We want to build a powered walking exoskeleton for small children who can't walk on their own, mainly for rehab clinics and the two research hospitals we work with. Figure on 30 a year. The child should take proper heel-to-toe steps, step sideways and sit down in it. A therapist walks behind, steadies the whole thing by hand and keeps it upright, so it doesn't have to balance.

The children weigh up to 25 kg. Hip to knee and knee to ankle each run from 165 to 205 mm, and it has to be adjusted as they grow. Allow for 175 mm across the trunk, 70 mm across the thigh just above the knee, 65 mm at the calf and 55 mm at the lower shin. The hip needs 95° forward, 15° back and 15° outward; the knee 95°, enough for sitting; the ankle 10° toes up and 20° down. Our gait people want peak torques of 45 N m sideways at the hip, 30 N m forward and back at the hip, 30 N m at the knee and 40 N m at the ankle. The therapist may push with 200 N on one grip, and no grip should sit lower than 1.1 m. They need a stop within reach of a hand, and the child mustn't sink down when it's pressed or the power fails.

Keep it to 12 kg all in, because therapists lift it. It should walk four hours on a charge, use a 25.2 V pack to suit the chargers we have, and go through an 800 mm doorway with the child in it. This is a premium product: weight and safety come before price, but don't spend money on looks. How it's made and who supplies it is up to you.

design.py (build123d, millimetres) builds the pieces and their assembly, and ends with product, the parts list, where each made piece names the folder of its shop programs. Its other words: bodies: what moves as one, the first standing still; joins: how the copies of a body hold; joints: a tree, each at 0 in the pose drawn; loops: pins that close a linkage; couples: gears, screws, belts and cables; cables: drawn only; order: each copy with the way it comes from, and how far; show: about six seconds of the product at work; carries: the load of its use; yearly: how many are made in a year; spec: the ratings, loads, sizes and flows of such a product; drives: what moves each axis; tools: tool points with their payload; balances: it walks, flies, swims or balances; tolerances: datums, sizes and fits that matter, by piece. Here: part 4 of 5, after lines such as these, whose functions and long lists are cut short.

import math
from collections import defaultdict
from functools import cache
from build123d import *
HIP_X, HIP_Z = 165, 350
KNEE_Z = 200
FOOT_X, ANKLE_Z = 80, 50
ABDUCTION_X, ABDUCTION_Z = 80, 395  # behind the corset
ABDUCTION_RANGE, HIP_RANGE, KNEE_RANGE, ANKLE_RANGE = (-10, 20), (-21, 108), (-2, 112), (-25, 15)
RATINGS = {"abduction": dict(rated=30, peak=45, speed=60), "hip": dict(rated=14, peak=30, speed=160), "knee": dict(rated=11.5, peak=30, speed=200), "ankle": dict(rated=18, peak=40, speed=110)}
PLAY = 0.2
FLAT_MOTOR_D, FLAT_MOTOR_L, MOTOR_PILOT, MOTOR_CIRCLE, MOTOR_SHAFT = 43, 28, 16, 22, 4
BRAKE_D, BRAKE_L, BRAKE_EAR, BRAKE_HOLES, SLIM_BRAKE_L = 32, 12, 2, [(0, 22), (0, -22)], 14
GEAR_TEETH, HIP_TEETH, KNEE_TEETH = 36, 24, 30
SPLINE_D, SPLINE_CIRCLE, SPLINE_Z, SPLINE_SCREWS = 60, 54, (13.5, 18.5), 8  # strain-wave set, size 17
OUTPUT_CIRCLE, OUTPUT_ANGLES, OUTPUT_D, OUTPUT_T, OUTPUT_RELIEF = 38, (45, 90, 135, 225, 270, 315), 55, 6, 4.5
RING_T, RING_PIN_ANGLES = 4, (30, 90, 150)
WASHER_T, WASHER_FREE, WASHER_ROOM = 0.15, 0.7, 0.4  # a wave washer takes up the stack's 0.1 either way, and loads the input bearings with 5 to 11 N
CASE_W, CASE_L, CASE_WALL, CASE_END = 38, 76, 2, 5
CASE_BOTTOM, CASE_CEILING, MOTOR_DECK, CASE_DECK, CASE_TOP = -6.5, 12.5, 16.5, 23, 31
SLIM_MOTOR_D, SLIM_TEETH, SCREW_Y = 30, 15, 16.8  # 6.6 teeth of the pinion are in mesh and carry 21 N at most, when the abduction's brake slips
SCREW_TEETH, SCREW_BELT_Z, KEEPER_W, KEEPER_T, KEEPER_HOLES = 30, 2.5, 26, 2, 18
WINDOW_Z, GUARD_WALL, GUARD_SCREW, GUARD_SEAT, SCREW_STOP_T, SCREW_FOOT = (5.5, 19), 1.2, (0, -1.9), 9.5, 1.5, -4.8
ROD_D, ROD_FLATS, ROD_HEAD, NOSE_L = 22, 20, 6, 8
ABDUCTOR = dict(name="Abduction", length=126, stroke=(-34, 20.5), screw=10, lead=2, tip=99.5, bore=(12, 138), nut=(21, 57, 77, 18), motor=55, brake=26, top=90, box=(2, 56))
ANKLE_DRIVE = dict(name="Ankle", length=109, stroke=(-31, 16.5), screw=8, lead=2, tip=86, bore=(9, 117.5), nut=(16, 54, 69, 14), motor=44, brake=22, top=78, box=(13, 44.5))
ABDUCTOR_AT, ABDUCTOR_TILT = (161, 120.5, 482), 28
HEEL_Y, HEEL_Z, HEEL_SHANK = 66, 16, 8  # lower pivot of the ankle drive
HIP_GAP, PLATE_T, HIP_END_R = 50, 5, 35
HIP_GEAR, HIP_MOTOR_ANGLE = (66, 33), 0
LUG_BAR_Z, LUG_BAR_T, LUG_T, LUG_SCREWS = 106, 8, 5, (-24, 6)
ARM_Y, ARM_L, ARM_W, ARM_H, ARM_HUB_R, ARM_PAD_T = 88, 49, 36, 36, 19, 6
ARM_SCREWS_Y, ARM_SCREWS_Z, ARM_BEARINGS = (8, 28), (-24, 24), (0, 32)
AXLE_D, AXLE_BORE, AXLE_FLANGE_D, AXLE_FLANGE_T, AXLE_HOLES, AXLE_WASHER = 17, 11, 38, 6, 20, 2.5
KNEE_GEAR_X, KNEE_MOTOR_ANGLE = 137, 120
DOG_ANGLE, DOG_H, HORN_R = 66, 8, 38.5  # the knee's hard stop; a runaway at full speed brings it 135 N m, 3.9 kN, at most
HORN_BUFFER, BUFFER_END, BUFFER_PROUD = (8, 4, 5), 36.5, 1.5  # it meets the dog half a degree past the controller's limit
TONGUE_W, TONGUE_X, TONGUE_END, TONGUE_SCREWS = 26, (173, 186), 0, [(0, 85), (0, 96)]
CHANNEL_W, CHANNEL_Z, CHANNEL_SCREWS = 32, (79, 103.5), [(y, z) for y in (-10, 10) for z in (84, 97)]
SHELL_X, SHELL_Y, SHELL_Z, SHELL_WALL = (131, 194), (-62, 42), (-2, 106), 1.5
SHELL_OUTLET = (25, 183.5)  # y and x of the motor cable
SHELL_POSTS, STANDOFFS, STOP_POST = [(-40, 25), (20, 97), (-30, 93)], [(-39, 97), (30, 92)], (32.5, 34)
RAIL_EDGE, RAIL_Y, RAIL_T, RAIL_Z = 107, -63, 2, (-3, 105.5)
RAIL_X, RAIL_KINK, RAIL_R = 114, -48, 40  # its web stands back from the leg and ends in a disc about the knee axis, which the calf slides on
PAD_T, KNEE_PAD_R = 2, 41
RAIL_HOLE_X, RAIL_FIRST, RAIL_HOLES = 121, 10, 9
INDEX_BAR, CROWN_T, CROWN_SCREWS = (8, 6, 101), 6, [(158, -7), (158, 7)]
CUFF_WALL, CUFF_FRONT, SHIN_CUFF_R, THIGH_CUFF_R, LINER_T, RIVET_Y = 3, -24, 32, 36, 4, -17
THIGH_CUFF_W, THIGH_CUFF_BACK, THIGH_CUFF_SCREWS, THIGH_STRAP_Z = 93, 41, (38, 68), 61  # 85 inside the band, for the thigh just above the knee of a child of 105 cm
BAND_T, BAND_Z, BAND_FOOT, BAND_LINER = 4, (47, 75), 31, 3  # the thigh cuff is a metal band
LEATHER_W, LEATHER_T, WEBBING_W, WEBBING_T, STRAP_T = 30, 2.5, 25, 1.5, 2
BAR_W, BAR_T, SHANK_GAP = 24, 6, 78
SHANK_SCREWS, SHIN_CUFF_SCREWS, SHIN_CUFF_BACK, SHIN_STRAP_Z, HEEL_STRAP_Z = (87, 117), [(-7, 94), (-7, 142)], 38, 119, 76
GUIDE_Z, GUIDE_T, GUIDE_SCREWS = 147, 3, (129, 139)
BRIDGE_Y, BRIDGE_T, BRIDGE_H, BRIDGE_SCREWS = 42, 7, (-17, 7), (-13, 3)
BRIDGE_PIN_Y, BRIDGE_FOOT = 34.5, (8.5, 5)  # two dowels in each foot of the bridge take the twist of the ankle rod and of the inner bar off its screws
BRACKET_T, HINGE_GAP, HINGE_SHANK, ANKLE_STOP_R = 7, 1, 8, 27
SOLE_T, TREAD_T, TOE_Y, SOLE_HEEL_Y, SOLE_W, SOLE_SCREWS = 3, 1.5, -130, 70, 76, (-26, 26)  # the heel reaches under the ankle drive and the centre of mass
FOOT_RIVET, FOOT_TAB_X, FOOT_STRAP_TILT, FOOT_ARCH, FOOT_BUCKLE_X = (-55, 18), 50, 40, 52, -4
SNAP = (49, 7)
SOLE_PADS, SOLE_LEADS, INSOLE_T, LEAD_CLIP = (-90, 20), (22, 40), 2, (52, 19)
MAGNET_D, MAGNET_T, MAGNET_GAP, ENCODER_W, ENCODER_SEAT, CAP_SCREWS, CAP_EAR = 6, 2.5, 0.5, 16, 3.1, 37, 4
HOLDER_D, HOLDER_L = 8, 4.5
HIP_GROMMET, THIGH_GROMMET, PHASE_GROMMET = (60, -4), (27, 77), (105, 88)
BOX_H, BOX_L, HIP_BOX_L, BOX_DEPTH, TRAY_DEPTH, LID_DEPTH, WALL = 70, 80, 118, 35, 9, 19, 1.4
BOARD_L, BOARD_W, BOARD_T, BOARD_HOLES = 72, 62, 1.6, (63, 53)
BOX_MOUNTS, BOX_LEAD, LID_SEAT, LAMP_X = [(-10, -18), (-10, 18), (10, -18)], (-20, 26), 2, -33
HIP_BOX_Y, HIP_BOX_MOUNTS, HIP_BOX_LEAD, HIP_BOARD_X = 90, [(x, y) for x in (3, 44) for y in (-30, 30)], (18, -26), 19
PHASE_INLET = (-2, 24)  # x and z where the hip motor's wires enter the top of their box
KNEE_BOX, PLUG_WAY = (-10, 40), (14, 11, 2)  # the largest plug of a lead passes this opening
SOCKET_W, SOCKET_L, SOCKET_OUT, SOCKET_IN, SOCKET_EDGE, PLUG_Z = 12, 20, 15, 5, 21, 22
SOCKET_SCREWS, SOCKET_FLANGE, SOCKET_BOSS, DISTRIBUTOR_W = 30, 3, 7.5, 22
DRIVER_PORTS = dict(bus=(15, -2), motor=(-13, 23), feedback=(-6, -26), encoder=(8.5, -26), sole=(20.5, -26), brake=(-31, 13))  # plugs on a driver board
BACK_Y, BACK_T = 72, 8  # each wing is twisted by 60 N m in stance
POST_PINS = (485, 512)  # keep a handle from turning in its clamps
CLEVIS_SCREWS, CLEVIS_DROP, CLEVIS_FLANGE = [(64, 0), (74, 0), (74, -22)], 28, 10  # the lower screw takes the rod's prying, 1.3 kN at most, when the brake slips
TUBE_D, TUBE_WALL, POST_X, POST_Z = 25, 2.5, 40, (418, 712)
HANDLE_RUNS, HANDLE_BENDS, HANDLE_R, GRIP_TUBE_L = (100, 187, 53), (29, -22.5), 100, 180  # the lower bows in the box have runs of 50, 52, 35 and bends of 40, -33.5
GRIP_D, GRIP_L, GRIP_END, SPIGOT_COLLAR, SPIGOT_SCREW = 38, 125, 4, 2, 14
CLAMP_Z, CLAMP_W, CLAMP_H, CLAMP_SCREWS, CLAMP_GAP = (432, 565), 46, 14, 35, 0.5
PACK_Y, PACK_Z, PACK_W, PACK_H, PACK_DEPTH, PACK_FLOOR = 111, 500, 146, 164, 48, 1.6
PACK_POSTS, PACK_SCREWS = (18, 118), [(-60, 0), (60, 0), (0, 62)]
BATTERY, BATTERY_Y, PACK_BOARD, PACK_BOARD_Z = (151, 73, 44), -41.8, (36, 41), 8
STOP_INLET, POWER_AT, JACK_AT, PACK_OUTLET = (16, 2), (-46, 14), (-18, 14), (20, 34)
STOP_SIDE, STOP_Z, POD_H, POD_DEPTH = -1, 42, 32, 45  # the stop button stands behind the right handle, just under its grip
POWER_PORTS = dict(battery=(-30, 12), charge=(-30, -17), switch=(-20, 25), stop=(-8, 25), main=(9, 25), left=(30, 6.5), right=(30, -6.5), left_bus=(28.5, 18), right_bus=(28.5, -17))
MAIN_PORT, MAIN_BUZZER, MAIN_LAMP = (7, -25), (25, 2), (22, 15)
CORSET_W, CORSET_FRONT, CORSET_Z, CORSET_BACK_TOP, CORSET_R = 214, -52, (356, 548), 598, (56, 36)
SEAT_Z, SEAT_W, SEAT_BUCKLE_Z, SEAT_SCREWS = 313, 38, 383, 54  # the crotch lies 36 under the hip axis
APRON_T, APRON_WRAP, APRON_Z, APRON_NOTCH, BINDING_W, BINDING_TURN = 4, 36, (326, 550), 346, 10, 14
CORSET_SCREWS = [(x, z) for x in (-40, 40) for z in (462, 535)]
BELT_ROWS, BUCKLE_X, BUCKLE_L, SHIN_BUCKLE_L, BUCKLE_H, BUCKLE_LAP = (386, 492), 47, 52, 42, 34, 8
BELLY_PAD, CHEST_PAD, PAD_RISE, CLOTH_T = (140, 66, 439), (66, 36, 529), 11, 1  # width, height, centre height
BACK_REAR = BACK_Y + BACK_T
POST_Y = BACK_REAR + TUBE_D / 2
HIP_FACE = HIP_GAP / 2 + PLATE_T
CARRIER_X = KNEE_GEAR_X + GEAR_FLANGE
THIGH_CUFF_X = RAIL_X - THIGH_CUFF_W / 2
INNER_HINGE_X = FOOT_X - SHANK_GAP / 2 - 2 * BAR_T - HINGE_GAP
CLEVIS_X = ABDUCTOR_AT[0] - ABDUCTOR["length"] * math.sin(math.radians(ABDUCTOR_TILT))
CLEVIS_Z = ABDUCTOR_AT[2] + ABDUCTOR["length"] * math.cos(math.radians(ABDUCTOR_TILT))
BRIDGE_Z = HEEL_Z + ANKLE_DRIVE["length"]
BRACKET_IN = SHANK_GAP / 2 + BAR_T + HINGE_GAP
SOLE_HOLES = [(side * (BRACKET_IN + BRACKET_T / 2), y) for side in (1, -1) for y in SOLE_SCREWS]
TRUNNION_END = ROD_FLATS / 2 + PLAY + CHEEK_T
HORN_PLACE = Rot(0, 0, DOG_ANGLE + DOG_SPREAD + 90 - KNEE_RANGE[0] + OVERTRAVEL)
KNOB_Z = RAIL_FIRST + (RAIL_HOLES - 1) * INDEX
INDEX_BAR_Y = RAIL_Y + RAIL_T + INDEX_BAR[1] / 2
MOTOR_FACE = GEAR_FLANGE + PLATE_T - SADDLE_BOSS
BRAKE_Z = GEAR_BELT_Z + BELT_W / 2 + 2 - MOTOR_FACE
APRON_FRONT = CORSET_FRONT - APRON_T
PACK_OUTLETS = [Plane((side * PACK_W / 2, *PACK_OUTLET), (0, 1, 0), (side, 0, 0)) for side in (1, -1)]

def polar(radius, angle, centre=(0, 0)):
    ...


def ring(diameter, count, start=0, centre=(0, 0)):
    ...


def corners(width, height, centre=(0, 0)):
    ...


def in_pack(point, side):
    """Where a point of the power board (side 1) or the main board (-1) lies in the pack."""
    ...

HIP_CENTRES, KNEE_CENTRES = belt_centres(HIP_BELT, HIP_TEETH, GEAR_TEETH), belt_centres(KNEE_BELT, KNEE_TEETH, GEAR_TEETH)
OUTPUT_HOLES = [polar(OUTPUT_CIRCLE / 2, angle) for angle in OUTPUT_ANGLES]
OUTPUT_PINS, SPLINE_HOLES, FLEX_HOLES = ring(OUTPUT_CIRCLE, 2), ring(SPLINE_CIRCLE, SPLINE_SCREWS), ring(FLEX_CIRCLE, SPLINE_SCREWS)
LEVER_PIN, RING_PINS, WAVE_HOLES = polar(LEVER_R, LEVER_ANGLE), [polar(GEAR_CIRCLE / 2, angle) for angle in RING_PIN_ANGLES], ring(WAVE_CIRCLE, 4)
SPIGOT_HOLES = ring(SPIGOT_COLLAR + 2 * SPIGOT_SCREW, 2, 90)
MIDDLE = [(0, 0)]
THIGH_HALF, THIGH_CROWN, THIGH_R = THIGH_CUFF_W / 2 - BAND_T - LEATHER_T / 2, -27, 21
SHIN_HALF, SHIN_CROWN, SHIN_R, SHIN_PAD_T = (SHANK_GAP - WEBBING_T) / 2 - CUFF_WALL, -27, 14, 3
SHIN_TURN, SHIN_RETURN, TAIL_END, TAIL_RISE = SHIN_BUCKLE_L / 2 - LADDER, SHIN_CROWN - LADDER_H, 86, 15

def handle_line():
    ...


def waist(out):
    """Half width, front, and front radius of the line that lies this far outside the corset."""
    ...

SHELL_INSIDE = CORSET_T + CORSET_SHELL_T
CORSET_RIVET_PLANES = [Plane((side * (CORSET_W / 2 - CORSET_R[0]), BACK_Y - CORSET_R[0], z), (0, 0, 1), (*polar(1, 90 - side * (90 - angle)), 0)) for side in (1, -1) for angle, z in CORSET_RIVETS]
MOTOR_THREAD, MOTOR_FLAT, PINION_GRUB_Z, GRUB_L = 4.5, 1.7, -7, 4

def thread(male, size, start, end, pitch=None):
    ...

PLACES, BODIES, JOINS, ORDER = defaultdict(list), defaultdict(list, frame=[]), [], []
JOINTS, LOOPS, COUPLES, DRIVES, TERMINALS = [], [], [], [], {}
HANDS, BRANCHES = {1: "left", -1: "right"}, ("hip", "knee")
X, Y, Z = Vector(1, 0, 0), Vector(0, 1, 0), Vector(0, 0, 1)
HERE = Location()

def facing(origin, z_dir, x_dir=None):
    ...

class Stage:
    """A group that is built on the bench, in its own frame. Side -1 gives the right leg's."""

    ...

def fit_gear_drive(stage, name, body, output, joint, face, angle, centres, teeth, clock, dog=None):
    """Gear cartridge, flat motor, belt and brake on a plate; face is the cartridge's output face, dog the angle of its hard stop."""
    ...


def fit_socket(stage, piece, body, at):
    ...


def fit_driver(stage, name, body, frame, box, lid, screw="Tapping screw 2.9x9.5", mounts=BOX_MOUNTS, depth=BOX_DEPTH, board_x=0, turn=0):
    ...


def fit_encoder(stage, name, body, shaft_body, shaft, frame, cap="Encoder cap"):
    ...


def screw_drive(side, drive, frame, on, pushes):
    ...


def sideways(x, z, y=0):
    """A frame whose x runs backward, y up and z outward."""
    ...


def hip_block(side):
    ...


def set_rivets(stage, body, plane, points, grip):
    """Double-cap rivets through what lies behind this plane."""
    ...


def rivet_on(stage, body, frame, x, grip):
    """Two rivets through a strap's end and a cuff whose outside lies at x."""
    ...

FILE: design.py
def fit_thigh(leg):
    body, knee = "thigh", sideways(0, KNEE_Z)
    plane = Plane(knee)
    leg.joint("knee", body, (KNEE_GEAR_X, 0, KNEE_Z), X, "shank", range=KNEE_RANGE)  # so that the heel clears the pelvis, the controller allows 106 with the toes down, and 1.4 less for each degree that the hip swings back
    crown_z = KNEE_Z + SHELL_Z[1]
    crown = leg.sub("crown")
    crown.put("Thigh crown", body, Pos(0, 0, crown_z + CROWN_T / 2), flip="z")
    crown.put("Index bar", body, Pos(RAIL_HOLE_X, INDEX_BAR_Y, crown_z), -Z)
    crown.screws("Button screw M3x12", body, [(RAIL_HOLE_X, INDEX_BAR_Y)], crown_z + CROWN_T)
    leg.take(crown, -Z, 125)
    leg.screws("Button screw M4x12", body, CROWN_SCREWS, crown_z, -1)

    drive = leg.sub("knee", knee)
    carrier = drive.put("Thigh carrier" if leg.side == 1 else "Thigh carrier right", body, Pos(0, 0, CARRIER_X + PLATE_T / 2))
    drive.put("Grommet", body, Pos(*THIGH_GROMMET, CARRIER_X + PLATE_T), join=(carrier, "press"))
    face = Pos(0, 0, KNEE_GEAR_X)
    fit_gear_drive(drive, "knee", body, "shank", "knee", face, KNEE_MOTOR_ANGLE, KNEE_CENTRES, KNEE_TEETH, -90, DOG_ANGLE)
    drive.put("Thigh channel", body, flip="x")
    drive.screws("Button screw M5x20", body, CHANNEL_SCREWS, CARRIER_X, -1)
    lever = drive.sub("bracket", face * Rot(0, 0, -90))
    bracket = lever.put(leg.handed("Knee bracket"), "shank")
    lever.put("Horn buffer", "shank", HORN_PLACE * Pos(BUFFER_END - HORN_BUFFER[0] / 2, (HORN_BUFFER[1] - BAR_W) / 2 - BUFFER_PROUD, -RING_T - DOG_H), -Z, join=(bracket, "glue"))
    drive.take(lever, -Z)
    drive.screws("Button screw M4x12", "shank", OUTPUT_HOLES, -OUTPUT_T, -1, Plane(face * Rot(0, 0, -90)))
    for point in (*STANDOFFS, STOP_POST):
        post = drive.put("Thigh standoff", body, Pos(*point, RAIL_X + RAIL_T), -Z)
    drive.put("Stop buffer", body, Pos(*STOP_POST, FOOT_X + SHANK_GAP / 2), -Z, join=(post, "glue"))
    drive.screws("Button screw M4x12", body, [*STANDOFFS, STOP_POST], CARRIER_X + PLATE_T)
    shell = drive.put(leg.handed("Thigh shell"), body, travel=100)
    drive.screws("Tapping screw 2.9x13", body, SHELL_POSTS, CARRIER_X, -1)
    leg.take(drive, -Z, 110)
    leg.put("Cable grommet", body, facing((*reversed(SHELL_OUTLET), KNEE_Z + SHELL_Z[0]), -Z, X), -Z, join=(shell, "press"))
    leg.screws("Washer M5", body, TONGUE_SCREWS, TONGUE_X[1], 1, plane)
    leg.screws("Cap screw M5x25", body, TONGUE_SCREWS, TONGUE_X[1] + 1, 1, plane)
    leg.put("Shank guide", "shank", facing((0, -(BAR_W + GUIDE_T) / 2, GUIDE_Z), -Y, X), -Z, flip="z")
    leg.screws("Cap screw M3x8", "shank", [(x, GUIDE_Z) for x in GUIDE_SCREWS], BAR_W / 2 + GUIDE_T, 1, Plane.XZ)
    fit_driver(leg, "knee", body, knee * Pos(*KNEE_BOX, SHELL_X[1]), "Driver box", "Driver lid")

    side, cuff_holes = leg.sub("rail"), [(0, z) for z in THIGH_CUFF_SCREWS]
    rail = side.put(leg.handed("Thigh rail"), body, Pos(0, 0, KNEE_Z))
    JOINS.extend([nut, rail, "press"] for nut in side.screws("Clinch nut M4", body, cuff_holes, RAIL_X + RAIL_T, 1, plane))
    side.put("Knee pad", body, knee * Pos(0, 0, RAIL_X - PAD_T), -X, flip="x", join=(rail, "glue"))
    side.put("Grommet", body, knee * Pos(*THIGH_GROMMET, RAIL_X) * Rot(180, 0, 0), -X, join=(rail, "press"))
    leg.take(side, -X)
    leg.screws("Button screw M4x8", body, [*STANDOFFS, STOP_POST], RAIL_X, -1, plane)
    leg.screws("Index knob", body, [(RAIL_HOLE_X, KNEE_Z + KNOB_Z)], -RAIL_Y, 1, Plane.XZ)

    wrap = leg.sub("thigh cuff", Pos(THIGH_CUFF_X, 0, KNEE_Z))
    band, row = wrap.put("Thigh cuff", body, flip="x"), Pos(0, RIVET_Y, THIGH_STRAP_Z)
    wrap.put("Thigh liner", body, flip="x", travel=70, join=(band, "glue"))
    tab = wrap.put("Thigh tab", body, row, -Y, flip="z")
    rivet_on(wrap, body, row, -THIGH_CUFF_W / 2, BAND_T + LEATHER_T)
    wrap.put("Thigh strap", body, row, -Y, flip="z")
    rivet_on(wrap, body, row, THIGH_CUFF_W / 2, BAND_T + LEATHER_T)
    wrap.put("Prong buckle", body, row * facing((0, THIGH_CROWN - 1.5 * LEATHER_T, 0), -Y, X), -Y, join=(tab, "sew"))
    leg.take(wrap, -X)
    leg.screws("Sunk screw M4x8", body, cuff_holes, RAIL_X - BAND_T, -1, plane)


def lower_leg(side):
    stage, body, half = Stage("lower leg", side, Pos(FOOT_X, 0, 0)), "shank", SHANK_GAP / 2
    stage.joint("ankle", body, (0, 0, ANKLE_Z), -X, "foot", range=ANKLE_RANGE)
    wrap, strap = stage.sub("cuff"), Pos(0, RIVET_Y, SHIN_STRAP_Z)
    shell = wrap.put("Shin cuff", body, flip="x")
    wrap.put("Shin liner", body, way=-Y, travel=70, flip="x", join=(shell, "glue"))
    fixed = wrap.put("Shin strap", body, strap, -Y, flip="z")
    rivet_on(wrap, body, strap, -half, CUFF_WALL + WEBBING_T)
    wrap.put("Shin buckle", body, strap * facing((0, SHIN_CROWN + WEBBING_T / 2, 0), -Y, -X), -Y, join=(fixed, "sew"))
    tail = wrap.put(wrap.handed("Shin tail"), body, strap, in_place="threaded")
    rivet_on(wrap, body, strap, half, CUFF_WALL + WEBBING_T)
    wrap.put("Shin pad", body, strap, Z, 70, flip="z", join=(fixed, "sew"))
    wrap.put("Press stud", body, strap * facing((SNAP[0], SHIN_RETURN - WEBBING_T / 2, SNAP[1]), -Y), -Y, join=(tail, "crimp"))

    bridge = stage.put(stage.handed("Calf bridge"), body, facing((0, HEEL_Y, BRIDGE_Z), Z, Y))
    pins = {}
    for end in (1, -1):
        for z in BRIDGE_SCREWS:
            stage.put("Dowel 4x10", body, facing((end * (half - 5), BRIDGE_PIN_Y, BRIDGE_Z + z), X * end), X * end, join=(bridge, "press"))
        bar = stage.put("Shank bar", body, sideways(end * (half + BAR_T / 2), 0), X * end, flip="z")
        stage.screws("Button screw M4x12", body, [(BRIDGE_Y, BRIDGE_Z + z) for z in BRIDGE_SCREWS], end * (half + BAR_T), end, Plane.YZ)
        stage.put("Calf wing", body, sideways(end * (half - PAD_T / 2), 0), X * -end, 20, flip="z", join=(bar, "glue"))
        pins[end] = stage.put("Hinge pin", body, facing((end * (half + BAR_T), 0, ANKLE_Z), X * end), X * end, join=(bar, "press"))
        stage.put("Dowel 5x12", body, facing((end * half, 0, ANKLE_Z - ANKLE_STOP_R), X * end), X * end, join=(bar, "press"))
    stage.put("Heel strap", body, Pos(0, 0, HEEL_STRAP_Z), -Y, 70, flip="z")
    stage.take(wrap, -Y, 90)
    for end in (1, -1):
        stage.screws("Button screw M4x8", body, SHIN_CUFF_SCREWS, end * (half - CUFF_WALL), -end, Plane.YZ)
        stage.screws("Button screw M4x8", body, [(0, HEEL_STRAP_Z)], end * (half - STRAP_T), -end, Plane.YZ)

    stage.take(screw_drive(side, ANKLE_DRIVE, facing((FOOT_X, HEEL_Y, HEEL_Z), Z, Y), "foot", body), Y, 80)
    for end in (1, -1):
        stage.put("Pull dowel", body, facing((end * TRUNNION_END - SCREW_Y, HEEL_Y, BRIDGE_Z), X * -end), X * end, 14, join=(bridge, "press"))
        at = facing((end * BRACKET_IN, 0, ANKLE_Z), X * end, Y)
        cheek = stage.sub(f"bracket {HANDS[end]}", at)
        bracket = cheek.put(cheek.handed("Foot bracket", end), "foot")
        JOINS.append([cheek.bearing("Bearing 6900", body, "foot", bracket, HERE, -Z), pins[end], "press"])
        cheek.put("Heel pin", "foot", Pos(HEEL_Y, end * (HEEL_Z - ANKLE_Z)), -Z, join=(bracket, "press"))
        if end > 0:
            cheek.put("Lead clip", "foot", facing((LEAD_CLIP[0], LEAD_CLIP[1] - ANKLE_Z, 0), -Z, X), -Z, join=(bracket, "glue"))
        stage.take(cheek, X * end, 30)
    fit_encoder(stage, "ankle", "foot", body, pins[1], sideways(BRACKET_IN + BRACKET_T, ANKLE_Z), "Ankle cap")

    sole = stage.sub("sole")
    plate = sole.put("Footplate", "foot", Pos(0, 0, TREAD_T), flip="x")
    for y in SOLE_PADS:
        sole.put("Sole sensor", "foot", Pos(0, y, TREAD_T + SOLE_T), join=(plate, "glue"))
    sole.put("Insole", "foot", Pos(0, 0, TREAD_T + SOLE_T + INSOLE_T / 2), flip="z", join=(plate, "glue"))
    sole.put("Tread", "foot", way=-Z, flip="x", join=(plate, "glue"))
    stage.take(sole, -Z)
    stage.screws("Sunk screw M4x12", "foot", SOLE_HOLES, TREAD_T, -1)
    arch = stage.sub("instep", Pos(0, *FOOT_RIVET) * Rot(FOOT_STRAP_TILT - 90, 0, 0))
    tab = arch.put("Foot tab", "foot", flip="z")
    strap = arch.put("Foot strap", "foot", way=-Y, flip="z")
    arch.put("Strap patch", "foot", way=X, flip="z", join=(strap, "sew"))
    arch.put("Prong buckle", "foot", facing((FOOT_BUCKLE_X, -FOOT_ARCH - 1.5 * LEATHER_T, 0), -Y, X), -Y, join=(tab, "sew"))
    stage.take(arch, -Y, 90)
    for end in (1, -1):
        stage.screws("Washer M4", "foot", [FOOT_RIVET], end * (FOOT_TAB_X + LEATHER_T), end, Plane.YZ, 12)
        stage.screws("Button screw M4x8", "foot", [FOOT_RIVET], end * (FOOT_TAB_X + LEATHER_T + 1), end, Plane.YZ, 12)
    return stage


def whole_leg(side):
    leg, inner = Stage("leg", side), FOOT_X - SHANK_GAP / 2
    leg.take(hip_block(side))
    pivot = leg.sub("arm", ARM_PLACE)
    arm = pivot.put("Abduction arm", "hip block")
    races = [pivot.bearing("Bearing 7903", "frame", "hip block", arm, Pos(0, 0, ARM_BEARINGS[0]), -Z)]
    pivot.put("Axle spacer", "frame")
    races.append(pivot.bearing("Bearing 7903", "frame", "hip block", arm, Pos(0, 0, ARM_BEARINGS[1]), Z))
    leg.take(pivot, -X)
    leg.screws("Button screw M5x12", "hip block", [(ARM_Y + y, ABDUCTION_Z + z) for y in ARM_SCREWS_Y for z in ARM_SCREWS_Z], HIP_X - HIP_FACE - ARM_PAD_T, -1, Plane.YZ, 14)
    fit_thigh(leg)
    leg.take(lower_leg(side), -Z, 135)
    holes = [(0, z) for z in SHANK_SCREWS]
    upright = leg.put("Shank upright", "shank", sideways(inner - 1.5 * BAR_T, 0), -X, flip="z")
    for end in (1, -1):
        face = FOOT_X + end * (SHANK_GAP / 2 + 2 * BAR_T)
        leg.screws("Washer M5", "shank", holes, face, end, Plane.YZ)
        leg.screws("Button screw M5x12", "shank", holes, face + end, end, Plane.YZ)
    pin = leg.put("Hinge pin", "shank", facing((inner - 2 * BAR_T, 0, KNEE_Z), -X), -X, join=(upright, "press"))
    at = facing((INNER_HINGE_X, 0, KNEE_Z), -X, Z)
    hinge = leg.sub("inner hinge", at)
    JOINS.append([hinge.bearing("Bearing 6900", "shank", "thigh", hinge.put("Thigh upright", "thigh"), HERE, -Z), pin, "press"])
    leg.take(hinge, -X)
    leg.screws("Sunk screw M4x10", "thigh", [(0, KNEE_Z + z) for z in THIGH_CUFF_SCREWS], RAIL_X - THIGH_CUFF_W + BAND_T, 1, Plane.YZ)
    fit_encoder(leg, "knee", "thigh", "shank", pin, at * Pos(0, 0, BRACKET_T))
    return leg, races


def handle(side):
    stage, body = Stage("handle", side, Pos(POST_X, POST_Y, 0)), "frame"
    post = stage.put("Handle post", body, Pos(0, 0, POST_Z[0]), flip="x")
    stage.put("Tube plug", body, Pos(0, 0, POST_Z[0]), -Z, join=(post, "press"))
    for plug, piece, foot in (("Handle spigot", "Handle bow", BOW_PLACE), ("Grip spigot", "Stop tube" if side == STOP_SIDE else "Grip tube", GRIP_PLACE)):
        middle, up = foot * Pos(0, 0, -SPIGOT_COLLAR / 2), Plane(foot).z_dir
        stage.put(plug, body, middle, up, 50)
        tube = stage.put(piece, body, foot, up, 50, flip="y" if foot is BOW_PLACE else "x")
        for way in (1, -1):
            stage.screws("Button screw M4x8", body, SPIGOT_HOLES, way * TUBE_D / 2, way, Plane(middle * Plane.YZ.location))
            if foot is BOW_PLACE:
                stage.screws("Button screw M4x8", body, SPIGOT_HOLES[1:], way * TUBE_D / 2, way, Plane(middle * Plane.XZ.location))
    stage.put("Grip", body, GRIP_PLACE * Pos(0, 0, GRIP_TUBE_L + GRIP_END - GRIP_L), up, 140, join=(tube, "glue"))
    if side == STOP_SIDE:
        pod = stage.sub("stop", POD_PLACE)
        pod.put("Stop pod", body, flip="x")
        pod.put("Thin nut M16", body, facing((0, POD_DEPTH - 2, 0), -Y, Z), -Y, 50)
        pod.put("Stop button", body, facing((0, POD_DEPTH, 0), Y), Y)
        stage.take(pod, Y)
        for way in (1, -1):
            stage.screws("Tapping screw 2.9x9.5", body, MIDDLE, way * ((TUBE_D + PLAY) / 2 + 2), way, Plane(POD_PLACE * Plane.YZ.location))
    return stage


def fit_pack(robot):
    body, plane = "frame", Plane(PACK_PLACE)
    robot.put("Pack tray", body, PACK_PLACE, Y, 60)
    robot.screws("Cap screw M4x8", body, corners(*PACK_POSTS), BACK_REAR - PACK_Y + 3, 1, plane, 45)
    robot.put("Battery", body, PACK_PLACE * Pos(0, BATTERY_Y, PACK_FLOOR), Y)
    for piece, side in (("Main board", -1), ("Power board", 1)):
        at = PACK_PLACE * Pos(side * PACK_BOARD[0], PACK_BOARD[1], PACK_BOARD_Z) * Rot(0, 0, 90)
        robot.put(piece, body, at, Y)
        robot.screws("Tapping screw 2.9x9.5", body, corners(*BOARD_HOLES), BOARD_T, 1, Plane(at))
    lid = robot.sub("pack cover", PACK_PLACE)
    cover = lid.put("Pack cover", body)
    for piece, nut, point in (("Power button", "Thin nut M12", POWER_AT), ("Charging jack", "Thin nut M8", JACK_AT)):
        lid.put(piece, body, Pos(*point, PACK_DEPTH))
        lid.put(nut, body, facing((*point, PACK_DEPTH - WALL), -Z), -Z)
    for face in PACK_OUTLETS:
        fit_socket(lid, "Bus socket", body, face.location)
    lid.put("Light pipe", body, Pos(*in_pack(MAIN_LAMP, -1), PACK_DEPTH), join=(cover, "glue"))
    robot.take(lid, Y)
    robot.screws("Tapping screw 2.9x9.5", body, PACK_SCREWS, PACK_BOARD_Z + LID_SEAT, 1, plane, 50)


def fit_corset(robot):
    body, front = "frame", Plane.XZ.offset(-APRON_FRONT).location
    wrap = robot.sub("corset")
    shell = wrap.put("Corset shell", body)
    corset = wrap.put("Corset", body, travel=250, join=(shell, "sew"))
    wrap.put("Corset liner", body, travel=250, join=(shell, "sew"))
    for plane in CORSET_RIVET_PLANES:
        set_rivets(wrap, body, plane.offset(CORSET_R[0] + 0.2), MIDDLE, SHELL_INSIDE + 0.5)
    robot.take(wrap, -Y, 160)
    robot.screws("Washer M4", body, CORSET_SCREWS, SHELL_INSIDE - BACK_Y, 1, Plane.XZ)
    robot.screws("Button screw M4x10", body, CORSET_SCREWS, SHELL_INSIDE - BACK_Y + 1, 1, Plane.XZ)
    anchor = facing((0, BACK_REAR, SEAT_BUCKLE_Z), Y, -X)
    robot.put("Cam buckle", body, anchor, Y)
    robot.screws("Button screw M4x10", body, ring(SEAT_SCREWS, 2), 2, 1, Plane(anchor))
    seat = robot.put("Seat strap", body, Plane.YZ.location, in_place="threaded")
    apron = robot.put("Apron", body, way=-Y, join=(seat, "sew"))
    robot.put("Apron hem", body, front, -Y, join=(apron, "sew"))
    half, face, radius = waist(APRON_T + CLOTH_T / 2)
    edge = Pos(half - radius, face + radius) * Rot(0, 0, APRON_WRAP - BINDING_TURN) * Pos(0, -radius)
    for turn in (0, 180):
        robot.put("Apron binding", body, Pos(0, 0, sum(APRON_Z) / 2) * Rot(0, turn, 0) * edge, -Y, join=(apron, "sew"))
    for kind, x, z in (("Belly", 0, BELLY_PAD[2]), *[("Chest", side * (BELLY_PAD[0] - CHEST_PAD[0]) / 2, CHEST_PAD[2]) for side in (1, -1)]):
        robot.put(f"{kind} foam", body, front * Pos(x, z), -Y, join=(apron, "glue"))
        robot.put(f"{kind} cover", body, front * Pos(x, z), -Y, join=(apron, "sew"))
    for z in BELT_ROWS:
        for turn in (0, 180):
            row = Pos(0, 0, z) * Rot(0, turn, 0)
            strap = robot.put("Side strap", body, row, -Y, 90, join=(corset, "sew"))
            robot.put("Corset buckle", body, row * front * Pos(BUCKLE_X, 0), -Y, join=(strap, "sew"))
        robot.put("Middle strap", body, Pos(0, 0, z), join=(apron, "sew"), in_place="threaded")


ARM_PLACE = facing((ABDUCTION_X, ARM_Y, ABDUCTION_Z), Y, X)
BOW_PLACE = Pos(0, 0, POST_Z[1] + SPIGOT_COLLAR)
GRIP_PLACE = BOW_PLACE * handle_line()[1] * Pos(0, 0, SPIGOT_COLLAR)
POD_PLACE = GRIP_PLACE * Pos(0, 0, STOP_Z)
PACK_PLACE = facing((0, PACK_Y, PACK_Z), Y, -X)
ABDUCTOR_PLACE = Pos(*ABDUCTOR_AT) * Rot(0, -ABDUCTOR_TILT, 0)


def whole_robot():
    robot, body = Stage("back", 1), "frame"
    plate = robot.put("Back plate", body, Plane.XZ.offset(-BACK_REAR).location)
    for side in HANDS:
        half = Stage("back", side)
        half.steps = robot.steps
        for z in POST_PINS:
            half.put("Dowel 5x12", body, facing((POST_X, BACK_Y, z), Y), Y, join=(plate, "press"))
        half.take(handle(side), Y)
        for z in CLAMP_Z:
            half.put("Handle clamp", body, Pos(POST_X, POST_Y, z), Y, flip="x")
            half.screws("Sunk screw M5x16", body, ring(CLAMP_SCREWS, 2, 0, (POST_X, z)), -BACK_Y, 1, Plane.XZ)
        axle = half.put("Abduction axle", body, ARM_PLACE * Pos(0, 0, BACK_REAR - ARM_Y), Y)
        half.screws("Button screw M5x14", body, corners(AXLE_HOLES, AXLE_HOLES, (ABDUCTION_X, ABDUCTION_Z)), -BACK_Y, 1, Plane.XZ)
        clevis = half.put("Upper clevis" if side > 0 else "Upper clevis right", body, Pos(CLEVIS_X, BACK_REAR, CLEVIS_Z), Y)
        for head, (x, z) in zip(("Sunk", "Button", "Button"), CLEVIS_SCREWS):
            half.screws(f"{head} screw M5x16", body, [(x, CLEVIS_Z + z)], -BACK_Y, 1, Plane.XZ)
        leg, races = whole_leg(side)
        half.take(leg, Y, 55)
        JOINS.extend([race, axle, "press"] for race in races)
        half.put("Washer M12", body, ARM_PLACE * Pos(0, 0, ARM_BEARINGS[1] + 7), Y)
        half.put("Thin nut M12", body, ARM_PLACE * Pos(0, 0, ARM_BEARINGS[1] + 7 + AXLE_WASHER), Y)
        holder = half.put("Magnet holder", body, ARM_PLACE * Pos(0, 0, ARM_L - MAGNET_GAP - HOLDER_L), Y, join=(axle, "glue"))
        fit_encoder(half, "abduction", "hip block", body, holder, ARM_PLACE * Pos(0, 0, ARM_L))
        half.take(screw_drive(side, ABDUCTOR, ABDUCTOR_PLACE, "hip block", body), Plane(ABDUCTOR_PLACE).x_dir, 80)
        for end in (Y, -Y):
            half.put("Pull dowel", "hip block", ABDUCTOR_PLACE * facing(end * (CASE_L / 2 + PLAY + LUG_T), -end), end, 14, join=(f"Lug bar-{len(PLACES['Lug bar'])}", "press"))
            half.put("Pull dowel", body, ABDUCTOR_PLACE * facing(Vector(0, SCREW_Y, ABDUCTOR["length"]) + end * TRUNNION_END, -end), end, 14, join=(clevis, "press"))
    fit_pack(robot)
    fit_corset(robot)
    ORDER.extend(robot.steps)


whole_robot()

# ---- Cables ----
CABLES = []
BUS_D, MOTOR_CABLE_D, SENSOR_D, POWER_FLAT, PHASE_FLAT, RIBBON, FILM = 9, 7, 2.5, 2, 1.5, 1, 0.5
SLEEVE, PLUG_DEPTH = "black rubber", 9
# The bus cables' loops between the plugs, as they hang on the left (1) and on the right (-1).
# Those over hip and knee are 400 long or more: at the longest setting their plugs come 316 and 333 apart. The spare length bows backward
PACK_LOOP = {1: [(88, 206, 406), (216, 208, 472), (284, 154, 434)], -1: [(90, 208, 440), (228, 208, 484), (278, 154, 440)]}
ABDUCTION_LOOP = {1: [(212, 205, 526), (288, 160, 500), (286, 122, 432)], -1: [(210, 212, 512), (305, 170, 512), (272, 122, 430)]}
HIP_LOOP = {1: [(272, 204, 335), (262, 266, 245), (255, 140, 200)], -1: [(338, 194, 345), (372, 230, 256), (295, 110, 226)]}
KNEE_LOOP = {1: [(258, 14, 150), (244, 160, 36), (155, 180, 22)], -1: [(266, 14, 160), (240, 180, 112), (160, 215, 110)]}
MOTOR_LOOP = {1: [155, (216, -10, 155)], -1: [114, (292, 0, 114), (280, -10, 164)]}  # the knee motor's cable: its lowest height, then corners


def cable(d, finish, *runs, radius=None):
    """A cable along corners (body, point), each rounded to the radius, or as widely as its neighbours allow."""
    radius = radius or (3.3 * d if d < MOTOR_CABLE_D else 100)
    bodies, points = zip(*[corner for run in runs for corner in run])
    legs = [b - a for a, b in zip(points, points[1:])]
    ways = [leg.normalized() for leg in legs]
    slopes = [0, *[math.tan(math.radians(a.get_angle(b)) / 2) for a, b in zip(ways, ways[1:])], 0]
    radii = [min(leg.length / (a + b + 1e-9), radius) for leg, a, b in zip(legs, slopes, slopes[1:])]
    through = [[bodies[0], points[0], ways[0]]]
    for k in range(1, len(points)):
        reach = min(radii[k - 1 : k + 1]) * slopes[k]
        for way, sense in zip(ways[k - 1 : k + 1], (-1, 1)):
            if ((at := points[k] + way * sense * reach) - through[-1][1]).length > 0.5:
                through.append([bodies[k], at, way])
    CABLES.append({"d": d, "finish": finish, "through": through})


def bus_plug(side, name, dx, dy):
    """Where a cable enters a driver's bus socket, in half widths and half lengths from its middle."""
    body, _, board = TERMINALS[f"{HANDS[side]} {name}"]
    return board.route(body, (BOX_L / 2 - SOCKET_EDGE + dx * (DISTRIBUTOR_W if name in BRANCHES else SOCKET_W) / 2, dy * SOCKET_L / 2, LID_DEPTH + 10))


def to_port(side, name, port, below):
    """From under a driver board, up through its notch and into one of its plugs"""
    body, _, board = TERMINALS[f"{HANDS[side]} {name}"]
    x, y = DRIVER_PORTS[port]
    lane_x, lane_y, height = dict(motor=(-21, 25, 5), feedback=(-17.5, -24.5, 9), encoder=(-21.5, -25, 13), sole=(-18, -28.5, 15.5), brake=(-23.5, 24, 12))[port]
    plug = [(x + PLUG_DEPTH, side * y, height)] if port == "motor" else [(x, side * y, height), (x, side * y, 4)]
    return board.route(body, (lane_x, side * lane_y, -below), (lane_x, side * lane_y, height), *plug)

def wire_leg(side):
    leg, hip, thigh = Stage("wiring", side), "hip block", "thigh"

    def in_box(name, *points):
        body, box, _ = TERMINALS[leg.named(name)]
        return box.route(body, *points)

    def encoder(name):
        return TERMINALS[leg.named(f"{name} encoder")]

    cable(BUS_D, SLEEVE, leg.route("frame", (PACK_W / 2 + 10, PACK_Y + PACK_OUTLET[1], PACK_Z + PACK_OUTLET[0] - SOCKET_W / 2), PACK_LOOP[side][0]),
          leg.route(hip, *PACK_LOOP[side][1:]), bus_plug(side, "hip", 0.5, 1))
    cable(BUS_D, SLEEVE, bus_plug(side, "abduction", 1, -0.3), leg.route("abduction case", ABDUCTION_LOOP[side][0]), leg.route(hip, *ABDUCTION_LOOP[side][1:]), bus_plug(side, "hip", -0.5, 1))
    cable(BUS_D, SLEEVE, bus_plug(side, "hip", 0, -1), leg.route(hip, *HIP_LOOP[side][:1]), leg.route(thigh, *HIP_LOOP[side][1:]), bus_plug(side, "knee", 1, 0.5))
    cable(BUS_D, SLEEVE, bus_plug(side, "knee", 0, -1), leg.route(thigh, KNEE_LOOP[side][0]), leg.route("shank", *KNEE_LOOP[side][1:]), bus_plug(side, "ankle", 1, 0))
    for name in RATINGS:
        body, _, board = TERMINALS[leg.named(name)]
        cable(POWER_FLAT, "red plastic", board.route(body, *[(BOX_L / 2 - SOCKET_EDGE, 0, z) for z in (LID_DEPTH - SOCKET_IN, 5)], (DRIVER_PORTS["bus"][0] - PLUG_DEPTH, DRIVER_PORTS["bus"][1], 5)))

    socket_in, socket_out = SOCKET_IN - BOX_H / 2, -SOCKET_OUT - BOX_H / 2
    for name, drive, depth in (("abduction", ABDUCTOR, -6), ("ankle", ANKLE_DRIVE, -18)):
        coil = MOTOR_DECK + drive["motor"] + 10 - drive["box"][1]
        cable(RIBBON, "blue plastic", in_box(name, (-23, coil, depth), (-23, coil, 3.5)), to_port(side, name, "brake", 5))
    cable(RIBBON, "blue plastic", in_box("hip", (HIP_GEAR[0] + HIP_CENTRES - BRAKE_D / 2 - HIP_BOX_Y, 0, 25), (10, 0, 25)), to_port(side, "hip", "brake", 10))
    cable(RIBBON, "blue plastic", in_box("knee", (-24, 22, KNEE_GEAR_X + MOTOR_FACE + BRAKE_Z + BRAKE_L - SHELL_X[1]), (-24, 22, 12)), to_port(side, "knee", "brake", 12))
    for port, d, finish, s in (("motor", PHASE_FLAT, "yellow plastic", 1), ("feedback", RIBBON, "grey plastic", -1)):
        hole = BOX_LEAD[0], BOX_LEAD[1] + 1.5 * s * side
        cable(d, finish, in_box("abduction", (hole[0] + 2 * s, 15.5, -5.4 - 0.4 * s), (hole[0] + 2 * s, hole[1], -5.4 - 0.4 * s), (*hole, 10)), to_port(side, "abduction", port, 18 + 3 * s))
        cable(d, finish, in_box("ankle", (-23 + s, 16, -9), (-23 + s, hole[1], -9), (*hole, 5)), to_port(side, "ankle", port, 4))
        cable(d, finish, in_box("knee", (0, socket_in, PLUG_Z + 4 * s), (0, socket_in + 12, PLUG_Z + 4 * s)), to_port(side, "knee", port, 13 - 4 * s))
    for x, finish in ((-1, "red plastic"), (1, "black plastic")):
        cable(RIBBON, finish, in_box("abduction", (x, socket_in, PLUG_Z), (x, socket_in + 12, PLUG_Z)), to_port(side, "abduction", "encoder", 11))
    cable(RIBBON, "grey plastic", in_box("hip", (24, -15.7, -12), (17, -27.3, -12), (17, -27.3, 8), (14, -26.5, 22)), to_port(side, "hip", "feedback", 11))
    (inlet_x, inlet_z), over_x, over_y = PHASE_INLET, PHASE_GROMMET[0] - HIP_BOX_Y, PHASE_GROMMET[1] - HIP_GEAR[1]
    for lane, finish in zip((-1.4, 0, 1.4), ("brown plastic", "orange plastic", "red plastic")):
        cable(PHASE_FLAT, finish, in_box("hip", (36 + lane, FLAT_MOTOR_D / 2, -12), (over_x, over_y + lane, -12), (over_x, over_y + lane, 6), (inlet_x + lane, over_y - 2 + 3 * lane, inlet_z + lane)),
              to_port(side, "hip", "motor", BOX_DEPTH - inlet_z), radius=8)

    (shell_y, shell_x), (motor_y, motor_z) = SHELL_OUTLET, polar(KNEE_CENTRES, KNEE_MOTOR_ANGLE, (0, KNEE_Z))
    rim, (sag, *bight) = motor_z + (FLAT_MOTOR_D + MOTOR_CABLE_D) / 2, MOTOR_LOOP[side]
    behind = TONGUE_X[0] - 7.5  # the motor's cable passes behind the tongue, between the channel and the brake's post
    cable(MOTOR_CABLE_D, SLEEVE, leg.route(thigh, (CARRIER_X - 6, motor_y - 5.5, rim + 0.5), (behind, motor_y - 5.5, rim + 1.5), (behind, shell_y, KNEE_Z + 62),
                                           (shell_x, shell_y, KNEE_Z + 18), (shell_x, shell_y, sag), *bight), in_box("knee", (0, socket_out, PLUG_Z)))
    for lane, finish in zip((-1, 0, 1), ("white plastic", "blue plastic", "yellow plastic")):  # its sensor wires hang beside it
        x, y, low = shell_x + lane, shell_y - 4.1, KNEE_Z - 29 + 4 * lane
        cable(RIBBON, finish, leg.route(thigh, (CARRIER_X - 6, motor_y - 10 + lane, rim - 4), (CARRIER_X - 5, motor_y - 10 + lane, rim), (x + 5.5, motor_y - 10 + lane, rim),
                                        (x + 5.5, y, KNEE_Z + 44), (x, y, KNEE_Z + 6), (x, y, low)),
              in_box("knee", (4, low - KNEE_Z - KNEE_BOX[1], PLUG_Z - 7 * lane), (4, socket_out, PLUG_Z - 7 * lane)), radius=14)

    cable(SENSOR_D, SLEEVE, encoder("hip"), leg.route(hip, (125, 60, 346), (152, 60, 346), (160, 109, 358)), in_box("hip", (19, -25, 9), (15, -22, 20)), to_port(side, "hip", "encoder", 13))
    cable(SENSOR_D, SLEEVE, encoder("knee"), leg.route(thigh, (20, 32, 243), (48, 42, 243), (90, 43, 243), (108, 34, 247), (107, 29, 277), (120, 27, 277), (168, 27, 277), (189, 15, 269)),
          in_box("knee", (24, 29, 12)),
          to_port(side, "knee", "encoder", 20))
    cable(SENSOR_D, SLEEVE, encoder("abduction"), leg.route(hip, (110, 170, 375), (128, 170, 468), (196, 170, 470)), in_box("abduction", (0, socket_out - 18, PLUG_Z), (0, socket_out, PLUG_Z)))
    cable(PHASE_FLAT, SLEEVE, encoder("ankle"), leg.route("foot", (139, 55, 60)), in_box("ankle", (-64, 0.8, 4.5), (10, 0.8, 4.5)), to_port(side, "ankle", "encoder", 4.5))
    (x, turn), (clip_y, clip_z), beside, level = SOLE_LEADS, LEAD_CLIP, FOOT_X + BRACKET_IN - 3.2, TREAD_T + SOLE_T + FILM
    for y, lane in zip(SOLE_PADS, (1, -1)):
        cable(FILM, "orange plastic", leg.route("foot", (FOOT_X + 13, y, level), (FOOT_X + x + lane, y, level), (FOOT_X + x + lane, turn - lane, level), (beside, clip_y - lane, level + 1), (beside, clip_y - lane, clip_z + 14)),
              in_box("ankle", (-56, -18, 4.5), (-54, -1.2, 4.5), (10, -1.2, 4.5)), to_port(side, "ankle", "sole", 4.5))


def wire_pack():
    pack, top = Stage("pack", 1, PACK_PLACE), PACK_BOARD_Z + BOARD_T + 6

    def lead(d, finish, port, height, *points, dx=0):
        x, y = in_pack(POWER_PORTS[port], 1)
        cable(d, finish, pack.route("frame", *[(px + dx, *rest) for px, *rest in ((x, y, top), (x, y, height), *points)]))

    for dx, finish in ((-2.5, "red plastic"), (2.5, "black plastic")):
        lead(3, finish, "battery", 34, (in_pack(POWER_PORTS["battery"], 1)[0], BATTERY_Y + BATTERY[1] / 2, 34), dx=dx)
        for port, (x, y), end in (("charge", JACK_AT, 35), ("switch", POWER_AT, 28)):
            lead(RIBBON, finish, port, 24, (x + 14, y - 9, 19), (x, y, 19), (x, y, end), dx=dx / 2)
        lead(RIBBON, finish, "main", 26 + dx, (*in_pack(MAIN_PORT, -1), 26 + dx), (*in_pack(MAIN_PORT, -1), top), dx=dx / 2)
    post, (x, y) = Stage("handle", STOP_SIDE, Pos(POST_X, POST_Y, 0)), in_pack(POWER_PORTS["stop"], 1)
    cable(SENSOR_D, SLEEVE, post.sub("stop", POD_PLACE).route("frame", (0, POD_DEPTH - 24, 0), (0, 0, 0)), post.sub("bow", BOW_PLACE).route("frame", *[handle_line()[0] @ (1 - k / 10) for k in range(11)]),
          post.route("frame", (0, 0, POST_Z[0] - 16), (-POST_X, 8, POST_Z[0] - 16), (-POST_X, 8, PACK_Z - 30)), pack.route("frame", (*STOP_INLET, -10), (*STOP_INLET, 32), (x, y, 32), (x, y, top)))
    for side, hand in HANDS.items():
        lead(POWER_FLAT, "red plastic", hand, 40, (-side * 56, 72 if side > 0 else 50, 40), (-side * 57, *PACK_OUTLET), (-side * (PACK_W / 2 - SOCKET_IN), *PACK_OUTLET))
        lead(RIBBON, "grey plastic", f"{hand}_bus", 34, (-side * 54, 74 if side > 0 else 46, 34), (-side * 57, PACK_OUTLET[0], 30), (-side * (PACK_W / 2 - SOCKET_IN), PACK_OUTLET[0], 30))


wire_leg(1)
wire_leg(-1)
wire_pack()

# ---- Bill of pieces ----
AL_6061, AL_7075, AL_5052, STAINLESS, NYLON = "aluminium 6061-T6", "aluminium 7075-T6", "aluminium 5052-H32", "stainless steel 303", "PA12"
BRIGHT, DARK, STEEL = "aluminium", "#34322f anodised aluminium", "stainless steel"
BLACK, GREY, MAGENTA = "#232425 plastic", "#4c4b49 plastic", "#ee3d96 plastic"
CLOTH, OLIVE, TAN = "#1f1e21 fabric", "#4a4c30 fabric", "#d67a1e leather"
REDUCER = "strain wave reducer set, size 17, 100:1 (CSD-17-100-2A)"
FLAT_MOTOR = "flat brushless motor 45, 24 V 70 W, with Hall sensors and encoder"
ABDUCTION_MOTOR, ANKLE_MOTOR = (f"brushless motor 30, 24 V {watts} W, with Hall sensors, encoder and spring-applied brake of {hold} N m that 10 V hold open" for watts, hold in ((70, 0.15), (50, 0.1)))
BRAKE = "spring-applied holding brake 32, 0.25 N m, 24 V 4 W, held open by 10 V, with hub for shaft 4"
THRUST_BEARING = "angular-contact ball bearing 706A, of a matched and preloaded pair, 6 x 17 x 6"
MOTOR_THREADS = [thread(False, 3, (*at, 0), (*at, -MOTOR_THREAD)) for at in ring(MOTOR_CIRCLE, 3)]
SCREW_END, SCREW_TIP = thread(True, 6, (0, 0, SCREW_FOOT), (0, 0, 0), 1), thread(False, 4, (0, 0, ABDUCTOR["tip"]), (0, 0, ABDUCTOR["tip"] - 8))
PINION_THREADS = [thread(False, 3, (-6.5, 0, PINION_GRUB_Z), (-MOTOR_SHAFT / 2, 0, PINION_GRUB_Z))]


def nose_thread(drive, male):
    _, _, start, size = drive["nut"]
    return thread(male, size, (0, 0, start), (0, 0, start + NOSE_L - male), 1)


def made(folder, material, finish, **more):
    return {"folder": folder, "material": material, "finish": finish, **more}


PIECES = {
    "Gear housing": made("gear_housing", AL_7075, BRIGHT),
    "Gear cover": made("gear_cover", AL_7075, BRIGHT),
    "Output hub": made("output_hub", AL_7075, BRIGHT),
    "Gear pulley": made("gear_pulley", AL_7075, BRIGHT),
    "Drive case": made("drive_case", AL_7075, BRIGHT),
    "Abduction rod": made("abduction_rod", AL_7075, BRIGHT, threads=[nose_thread(ABDUCTOR, False)]),
    "Ankle rod": made("ankle_rod", AL_7075, BRIGHT, threads=[nose_thread(ANKLE_DRIVE, False)]),
    "Lug bar": made("lug_bar", AL_7075, BRIGHT),
    "Hip crank": made("hip_crank", AL_7075, BRIGHT),
    "Thigh fork left": made("thigh_fork_left", AL_7075, BRIGHT),
    "Thigh fork right": made("thigh_fork_right", AL_7075, BRIGHT),
    "Abduction arm": made("abduction_arm", AL_7075, BRIGHT),
    "Upper clevis": made("upper_clevis", AL_7075, BRIGHT),
    "Upper clevis right": made("upper_clevis_right", AL_7075, BRIGHT),
    "Thigh carrier": made("thigh_carrier", AL_7075, BRIGHT),
    "Thigh carrier right": made("thigh_carrier_right", AL_7075, BRIGHT),
    "Thigh channel": made("thigh_channel", AL_7075, BRIGHT),
    "Stop ring": made("stop_ring", AL_7075, BRIGHT),
    "Knee bracket left": made("knee_bracket_left", AL_7075, BRIGHT),
    "Knee bracket right": made("knee_bracket_right", AL_7075, BRIGHT),
    "Shank upright": made("shank_upright", AL_7075, BRIGHT),
    "Shank bar": made("shank_bar", AL_7075, BRIGHT),
    "Calf bridge left": made("calf_bridge_left", AL_7075, BRIGHT),
    "Calf bridge right": made("calf_bridge_right", AL_7075, BRIGHT),
    "Foot bracket left": made("foot_bracket_left", AL_7075, BRIGHT),
    "Foot bracket right": made("foot_bracket_right", AL_7075, BRIGHT),
    "Back plate": made("back_plate", AL_7075, BRIGHT),
    "Handle spigot": made("handle_spigot", AL_7075, BRIGHT),
    "Grip spigot": made("grip_spigot", AL_7075, BRIGHT),
    "Axle spacer": made("axle_spacer", AL_7075, BRIGHT),
    "Hip outer plate left": made("hip_outer_plate_left", AL_7075, DARK),
    "Hip outer plate right": made("hip_outer_plate_right", AL_7075, DARK),
    "Hip inner plate left": made("hip_inner_plate_left", AL_7075, DARK),
    "Hip inner plate right": made("hip_inner_plate_right", AL_7075, DARK),
    "Bearing cheek": made("bearing_cheek", AL_7075, DARK),
    "Hip link": made("hip_link", AL_7075, DARK),
    "Thigh upright": made("thigh_upright", AL_7075, DARK),
    "Bearing ring": made("bearing_ring", AL_6061, BRIGHT),
    "Motor saddle": made("motor_saddle", AL_6061, BRIGHT),
    "Bearing keeper": made("bearing_keeper", AL_6061, BRIGHT),
    "Hip spacer": made("hip_spacer", AL_6061, BRIGHT),
    "Thigh standoff": made("thigh_standoff", AL_7075, BRIGHT),
    "Thigh crown": made("thigh_crown", AL_6061, BRIGHT),
    "Index bar": made("index_bar", AL_6061, BRIGHT),
    "Shank guide": made("shank_guide", AL_6061, BRIGHT),
    "Handle clamp": made("handle_clamp", AL_6061, BRIGHT),
    "Handle post": made("handle_post", AL_6061, BRIGHT),
    "Handle bow": made("handle_bow", AL_6061, BRIGHT),
    "Grip tube": made("grip_tube", AL_6061, BRIGHT),
    "Stop tube": made("stop_tube", AL_6061, BRIGHT),
    "Magnet holder": made("magnet_holder", AL_6061, BRIGHT),
    "Thigh rail left": made("thigh_rail_left", AL_5052, BRIGHT),
    "Thigh rail right": made("thigh_rail_right", AL_5052, BRIGHT),
    "Footplate": made("footplate", AL_7075, BRIGHT),
    "Hip belly": made("hip_belly", AL_5052, DARK),
    "Crank guard left": made("crank_guard_left", AL_5052, DARK),
    "Crank guard right": made("crank_guard_right", AL_5052, DARK),
    "Input shaft": made("input_shaft", STAINLESS, STEEL),
    "Hip stub": made("hip_stub", AL_7075, BRIGHT),
    "Hinge pin": made("hinge_pin", STAINLESS, STEEL),
    "Heel pin": made("heel_pin", STAINLESS, STEEL),
    "Hip hood": made("hip_hood", "stainless steel 304", STEEL),
    "Screw stop": made("screw_stop", "stainless steel 304", STEEL),
    "Abduction axle": made("abduction_axle", "alloy steel 42CrMo4", "blackened steel"),
    "Link spacer": made("link_spacer", "acetal (POM)", BLACK),
    "Corset shell": made("corset_shell", "PP", BLACK),
    "Motor shroud": made("motor_shroud", NYLON, BLACK),
    "Ankle shroud": made("ankle_shroud", NYLON, BLACK),
    "Belt guard": made("belt_guard", NYLON, BLACK),
    "Thigh cuff": made("thigh_cuff", AL_6061, "#232425 anodised aluminium"),
    "Shin cuff": made("shin_cuff", NYLON, BLACK),
    "Encoder cap": made("encoder_cap", NYLON, BLACK),
    "Driver box": made("driver_box", NYLON, BLACK),
    "Ankle tray": made("ankle_tray", NYLON, BLACK),
    "Hip box": made("hip_box", NYLON, BLACK),
    "Driver lid": made("driver_lid", NYLON, BLACK),
    "Hip lid": made("hip_lid", NYLON, BLACK),
    "Pack tray": made("pack_tray", NYLON, BLACK),
    "Pack cover": made("pack_cover", NYLON, BLACK),
    "Stop pod": made("stop_pod", NYLON, GREY),
    "Thigh shell left": made("thigh_shell_left", NYLON, GREY),
    "Thigh shell right": made("thigh_shell_right", NYLON, GREY),
    "Magenta lid": made("driver_lid", NYLON, MAGENTA),
    "Ankle cap": made("ankle_cap", NYLON, MAGENTA),
    "Driver board": made("driver_board", "FR4", "green plastic"),
    "Main board": made("main_board", "FR4", "green plastic"),
    "Power board": made("power_board", "FR4", "green plastic"),
    "Thigh tab": made("thigh_tab", "leather", TAN),
    "Thigh strap": made("thigh_strap", "leather", TAN),
    "Foot tab": made("foot_tab", "leather", TAN),
    "Foot strap": made("foot_strap", "leather", TAN),
    "Corset": made("corset", "fabric", CLOTH),
    "Apron": made("apron", "fabric", CLOTH),
    "Apron hem": made("apron_hem", "fabric", CLOTH),
    "Apron binding": made("apron_binding", "fabric", CLOTH),
    "Belly cover": made("belly_cover", "fabric", CLOTH),
    "Chest cover": made("chest_cover", "fabric", CLOTH),
    "Side strap": made("side_strap", "fabric", CLOTH),
    "Middle strap": made("middle_strap", "fabric", CLOTH),
    "Seat strap": made("seat_strap", "fabric", CLOTH),
    "Shin strap": made("shin_strap", "fabric", CLOTH),
    "Shin tail left": made("shin_tail_left", "fabric", CLOTH),
    "Shin tail right": made("shin_tail_right", "fabric", CLOTH),
    "Shin pad": made("shin_pad", "fabric", OLIVE),
    "Heel strap": made("heel_strap", "fabric", OLIVE),
    "Strap patch": made("strap_patch", "fabric", OLIVE),
    "Thigh liner": made("thigh_liner", "foam", "black foam"),
    "Shin liner": made("shin_liner", "foam", "black foam"),
    "Knee pad": made("knee_pad", "foam", "black foam"),
    "Calf wing": made("calf_wing", "foam", "black foam"),
    "Belly foam": made("belly_foam", "foam", "black foam"),
    "Chest foam": made("chest_foam", "foam", "black foam"),
    "Corset liner": made("corset_liner", "foam", "black foam"),
    "Insole": made("insole", "foam", "black foam"),
    "Tread": made("tread", "rubber", "black rubber"),
    "Bearing 686 inner": {"bought": "BEARING 686"},
    "Bearing 686 outer": {"bought": "BEARING 686"},
    "Bearing 706 inner": {"bought": THRUST_BEARING, "material": "steel", "finish": "steel", "grams": 2},
    "Bearing 706 outer": {"bought": THRUST_BEARING, "material": "steel", "finish": "steel", "grams": 4},
    "Bearing 6804 inner": {"bought": "BEARING 6804"},
    "Bearing 6804 outer": {"bought": "BEARING 6804"},
    "Bearing 6900 inner": {"bought": "BEARING 6900"},
    "Bearing 6900 outer": {"bought": "BEARING 6900"},
    "Bearing MR85 inner": {"bought": "ball bearing MR85ZZ, 5 x 8 x 2.5", "material": "steel", "finish": "steel"},
    "Bearing 7903 inner": {"bought": "angular-contact ball bearing 7903, sealed, 17 x 30 x 7", "material": "steel", "finish": "steel", "grams": 5},
    "Crossed roller inner": {"bought": "crossed-roller bearing RA5008UU, sealed", "material": "steel", "finish": "steel", "grams": 28},
    "Bearing MR85 outer": {"bought": "ball bearing MR85ZZ, 5 x 8 x 2.5", "material": "steel", "finish": "steel"},
    "Bearing 7903 outer": {"bought": "angular-contact ball bearing 7903, sealed, 17 x 30 x 7", "material": "steel", "finish": "steel", "grams": 12},
    "Crossed roller outer": {"bought": "crossed-roller bearing RA5008UU, sealed", "material": "steel", "finish": "steel", "grams": 52},
    "Circular spline": {"bought": REDUCER, "material": "steel", "finish": "steel", "grams": 48, "threads": [thread(False, 3, (*at, SPLINE_Z[1]), (*at, SPLINE_Z[0])) for at in SPLINE_HOLES]},
    "Flexspline": {"bought": REDUCER, "material": "steel", "finish": "steel", "grams": 16},
    "Wave generator": {"bought": REDUCER, "material": "steel", "finish": "steel", "grams": 36, "threads": [thread(False, 3, (*at, SPLINE_Z[1]), (*at, SPLINE_Z[0])) for at in WAVE_HOLES]},
    "Flat motor stator": {"bought": FLAT_MOTOR, "material": "steel", "finish": "blackened steel", "grams": 92, "threads": MOTOR_THREADS},
    "Flat motor rotor": {"bought": FLAT_MOTOR, "material": "steel", "finish": "steel", "grams": 58},
    "Brake body": {"bought": BRAKE, "material": "steel", "finish": "steel", "grams": 50},
    "Brake disc": {"bought": BRAKE, "material": "steel", "finish": "steel", "grams": 5},
    "Abduction motor stator": {"bought": ABDUCTION_MOTOR, "material": "steel", "finish": "blackened steel", "grams": 150, "threads": MOTOR_THREADS},
    "Abduction motor rotor": {"bought": ABDUCTION_MOTOR, "material": "steel", "finish": "steel", "grams": 45},
    "Abduction motor brake": {"bought": ABDUCTION_MOTOR, "material": "steel", "finish": "steel", "grams": 35},
    "Ankle motor stator": {"bought": ANKLE_MOTOR, "material": "steel", "finish": "blackened steel", "grams": 120, "threads": MOTOR_THREADS},
    "Ankle motor rotor": {"bought": ANKLE_MOTOR, "material": "steel", "finish": "steel", "grams": 32},
    "Ankle motor brake": {"bought": ANKLE_MOTOR, "material": "steel", "finish": "steel", "grams": 25},
    "Abduction ball screw": {"bought": "ball screw 10 x 2 with nut, end machined", "material": "steel", "finish": "steel", "grams": 52, "threads": [SCREW_END, SCREW_TIP]},
    "Abduction ball nut": {"bought": "ball screw 10 x 2 with nut, end machined", "material": "steel", "finish": "steel", "grams": 42, "threads": [nose_thread(ABDUCTOR, True)]},
    "Ankle ball screw": {"bought": "ball screw 8 x 2 with nut, end machined", "material": "steel", "finish": "steel", "grams": 32, "threads": [SCREW_END]},
    "Ankle ball nut": {"bought": "ball screw 8 x 2 with nut, end machined", "material": "steel", "finish": "steel", "grams": 22, "threads": [nose_thread(ANKLE_DRIVE, True)]},
    "Pinion 15T": {"bought": "timing pulley HTD 3M, 15 teeth, flanged, bore 4", "material": "aluminium", "finish": "aluminium", "threads": PINION_THREADS},
    "Pinion 24T": {"bought": "timing pulley HTD 3M, 24 teeth, flanged, bore 4", "material": "aluminium", "finish": "aluminium", "threads": PINION_THREADS},
    "Pinion 30T": {"bought": "timing pulley HTD 3M, 30 teeth, flanged, bore 4", "material": "aluminium", "finish": "aluminium", "threads": PINION_THREADS},
    "Screw pulley": {"bought": "timing pulley HTD 3M, 30 teeth, bore 6", "material": "aluminium", "finish": "aluminium", "threads": [thread(False, 3, (12, 0, SCREW_BELT_Z), (3, 0, SCREW_BELT_Z))]},
    "Hip belt": {"bought": "timing belt HTD 216-3M-6", "material": "rubber", "finish": "black rubber"},
    "Knee belt": {"bought": "timing belt HTD 225-3M-6", "material": "rubber", "finish": "black rubber"},
    "Abduction belt": {"bought": "timing belt HTD 144-3M-6", "material": "rubber", "finish": "black rubber"},
    "Ankle belt": {"bought": "timing belt HTD 144-3M-6", "material": "rubber", "finish": "black rubber"},
    "O ring": {"bought": "ORING 46x1.5"},
    "Wave washer": {"bought": f"wave spring washer for a bearing of 13, 10.2 x 12.8 x {WASHER_T}, free height {WASHER_FREE}", "material": "spring steel", "finish": "steel", "flexible": True},
    "Lip seal": {"bought": "shaft lip seal G 6 x 10 x 2, NBR", "material": "rubber", "finish": "black rubber"},
    "Stop buffer": {"bought": "polyurethane buffer sleeve 8 x 14 x 11", "material": "rubber", "finish": "black rubber"},
    "Horn buffer": {"bought": "polyurethane buffer pad 8 x 5 x 4, 90 Shore A", "material": "rubber", "finish": "black rubber"},
    "Pivot bush": {"bought": "plain bush 5 x 7 x 4, PTFE-lined", "material": "bronze", "finish": "bronze"},
    "Link bush": {"bought": "plain bush 8 x 10 x 10, PTFE-lined", "material": "bronze", "finish": "bronze"},
    "Encoder magnet": {"bought": "MAGNET 6x2.5"},
    "Joint encoder": {"bought": "magnetic absolute encoder module, 14 bit, 3.3 V 0.05 W", "material": "FR4", "finish": "green plastic", "grams": 2},
    "Sole sensor": {"bought": "force-sensing resistor pad, 3.3 V", "material": "PET", "finish": BLACK, "grams": 1},
    "Bus socket": {"bought": "flanged panel connector with keyed, latching plug, 5 poles, 20 A", "material": "PA6", "finish": "#e8762a plastic", "grams": 8},
    "Bus distributor": {"bought": "flanged panel connector with three keyed, latching plugs in parallel, 5 poles, 20 A", "material": "PA6", "finish": "#e8762a plastic", "grams": 13},
    "Lead socket": {"bought": "snap-in panel connector with keyed plug, 12 poles, 13 A", "material": "PA6", "finish": "#2b72b8 plastic", "grams": 6},
    "Battery": {"bought": "lithium-ion battery pack 7S2P of 21700 cells, 25.2 V 10 Ah 252 Wh, with protection board and thermistor", "material": "ABS", "finish": "#2456a0 plastic", "grams": 1000},
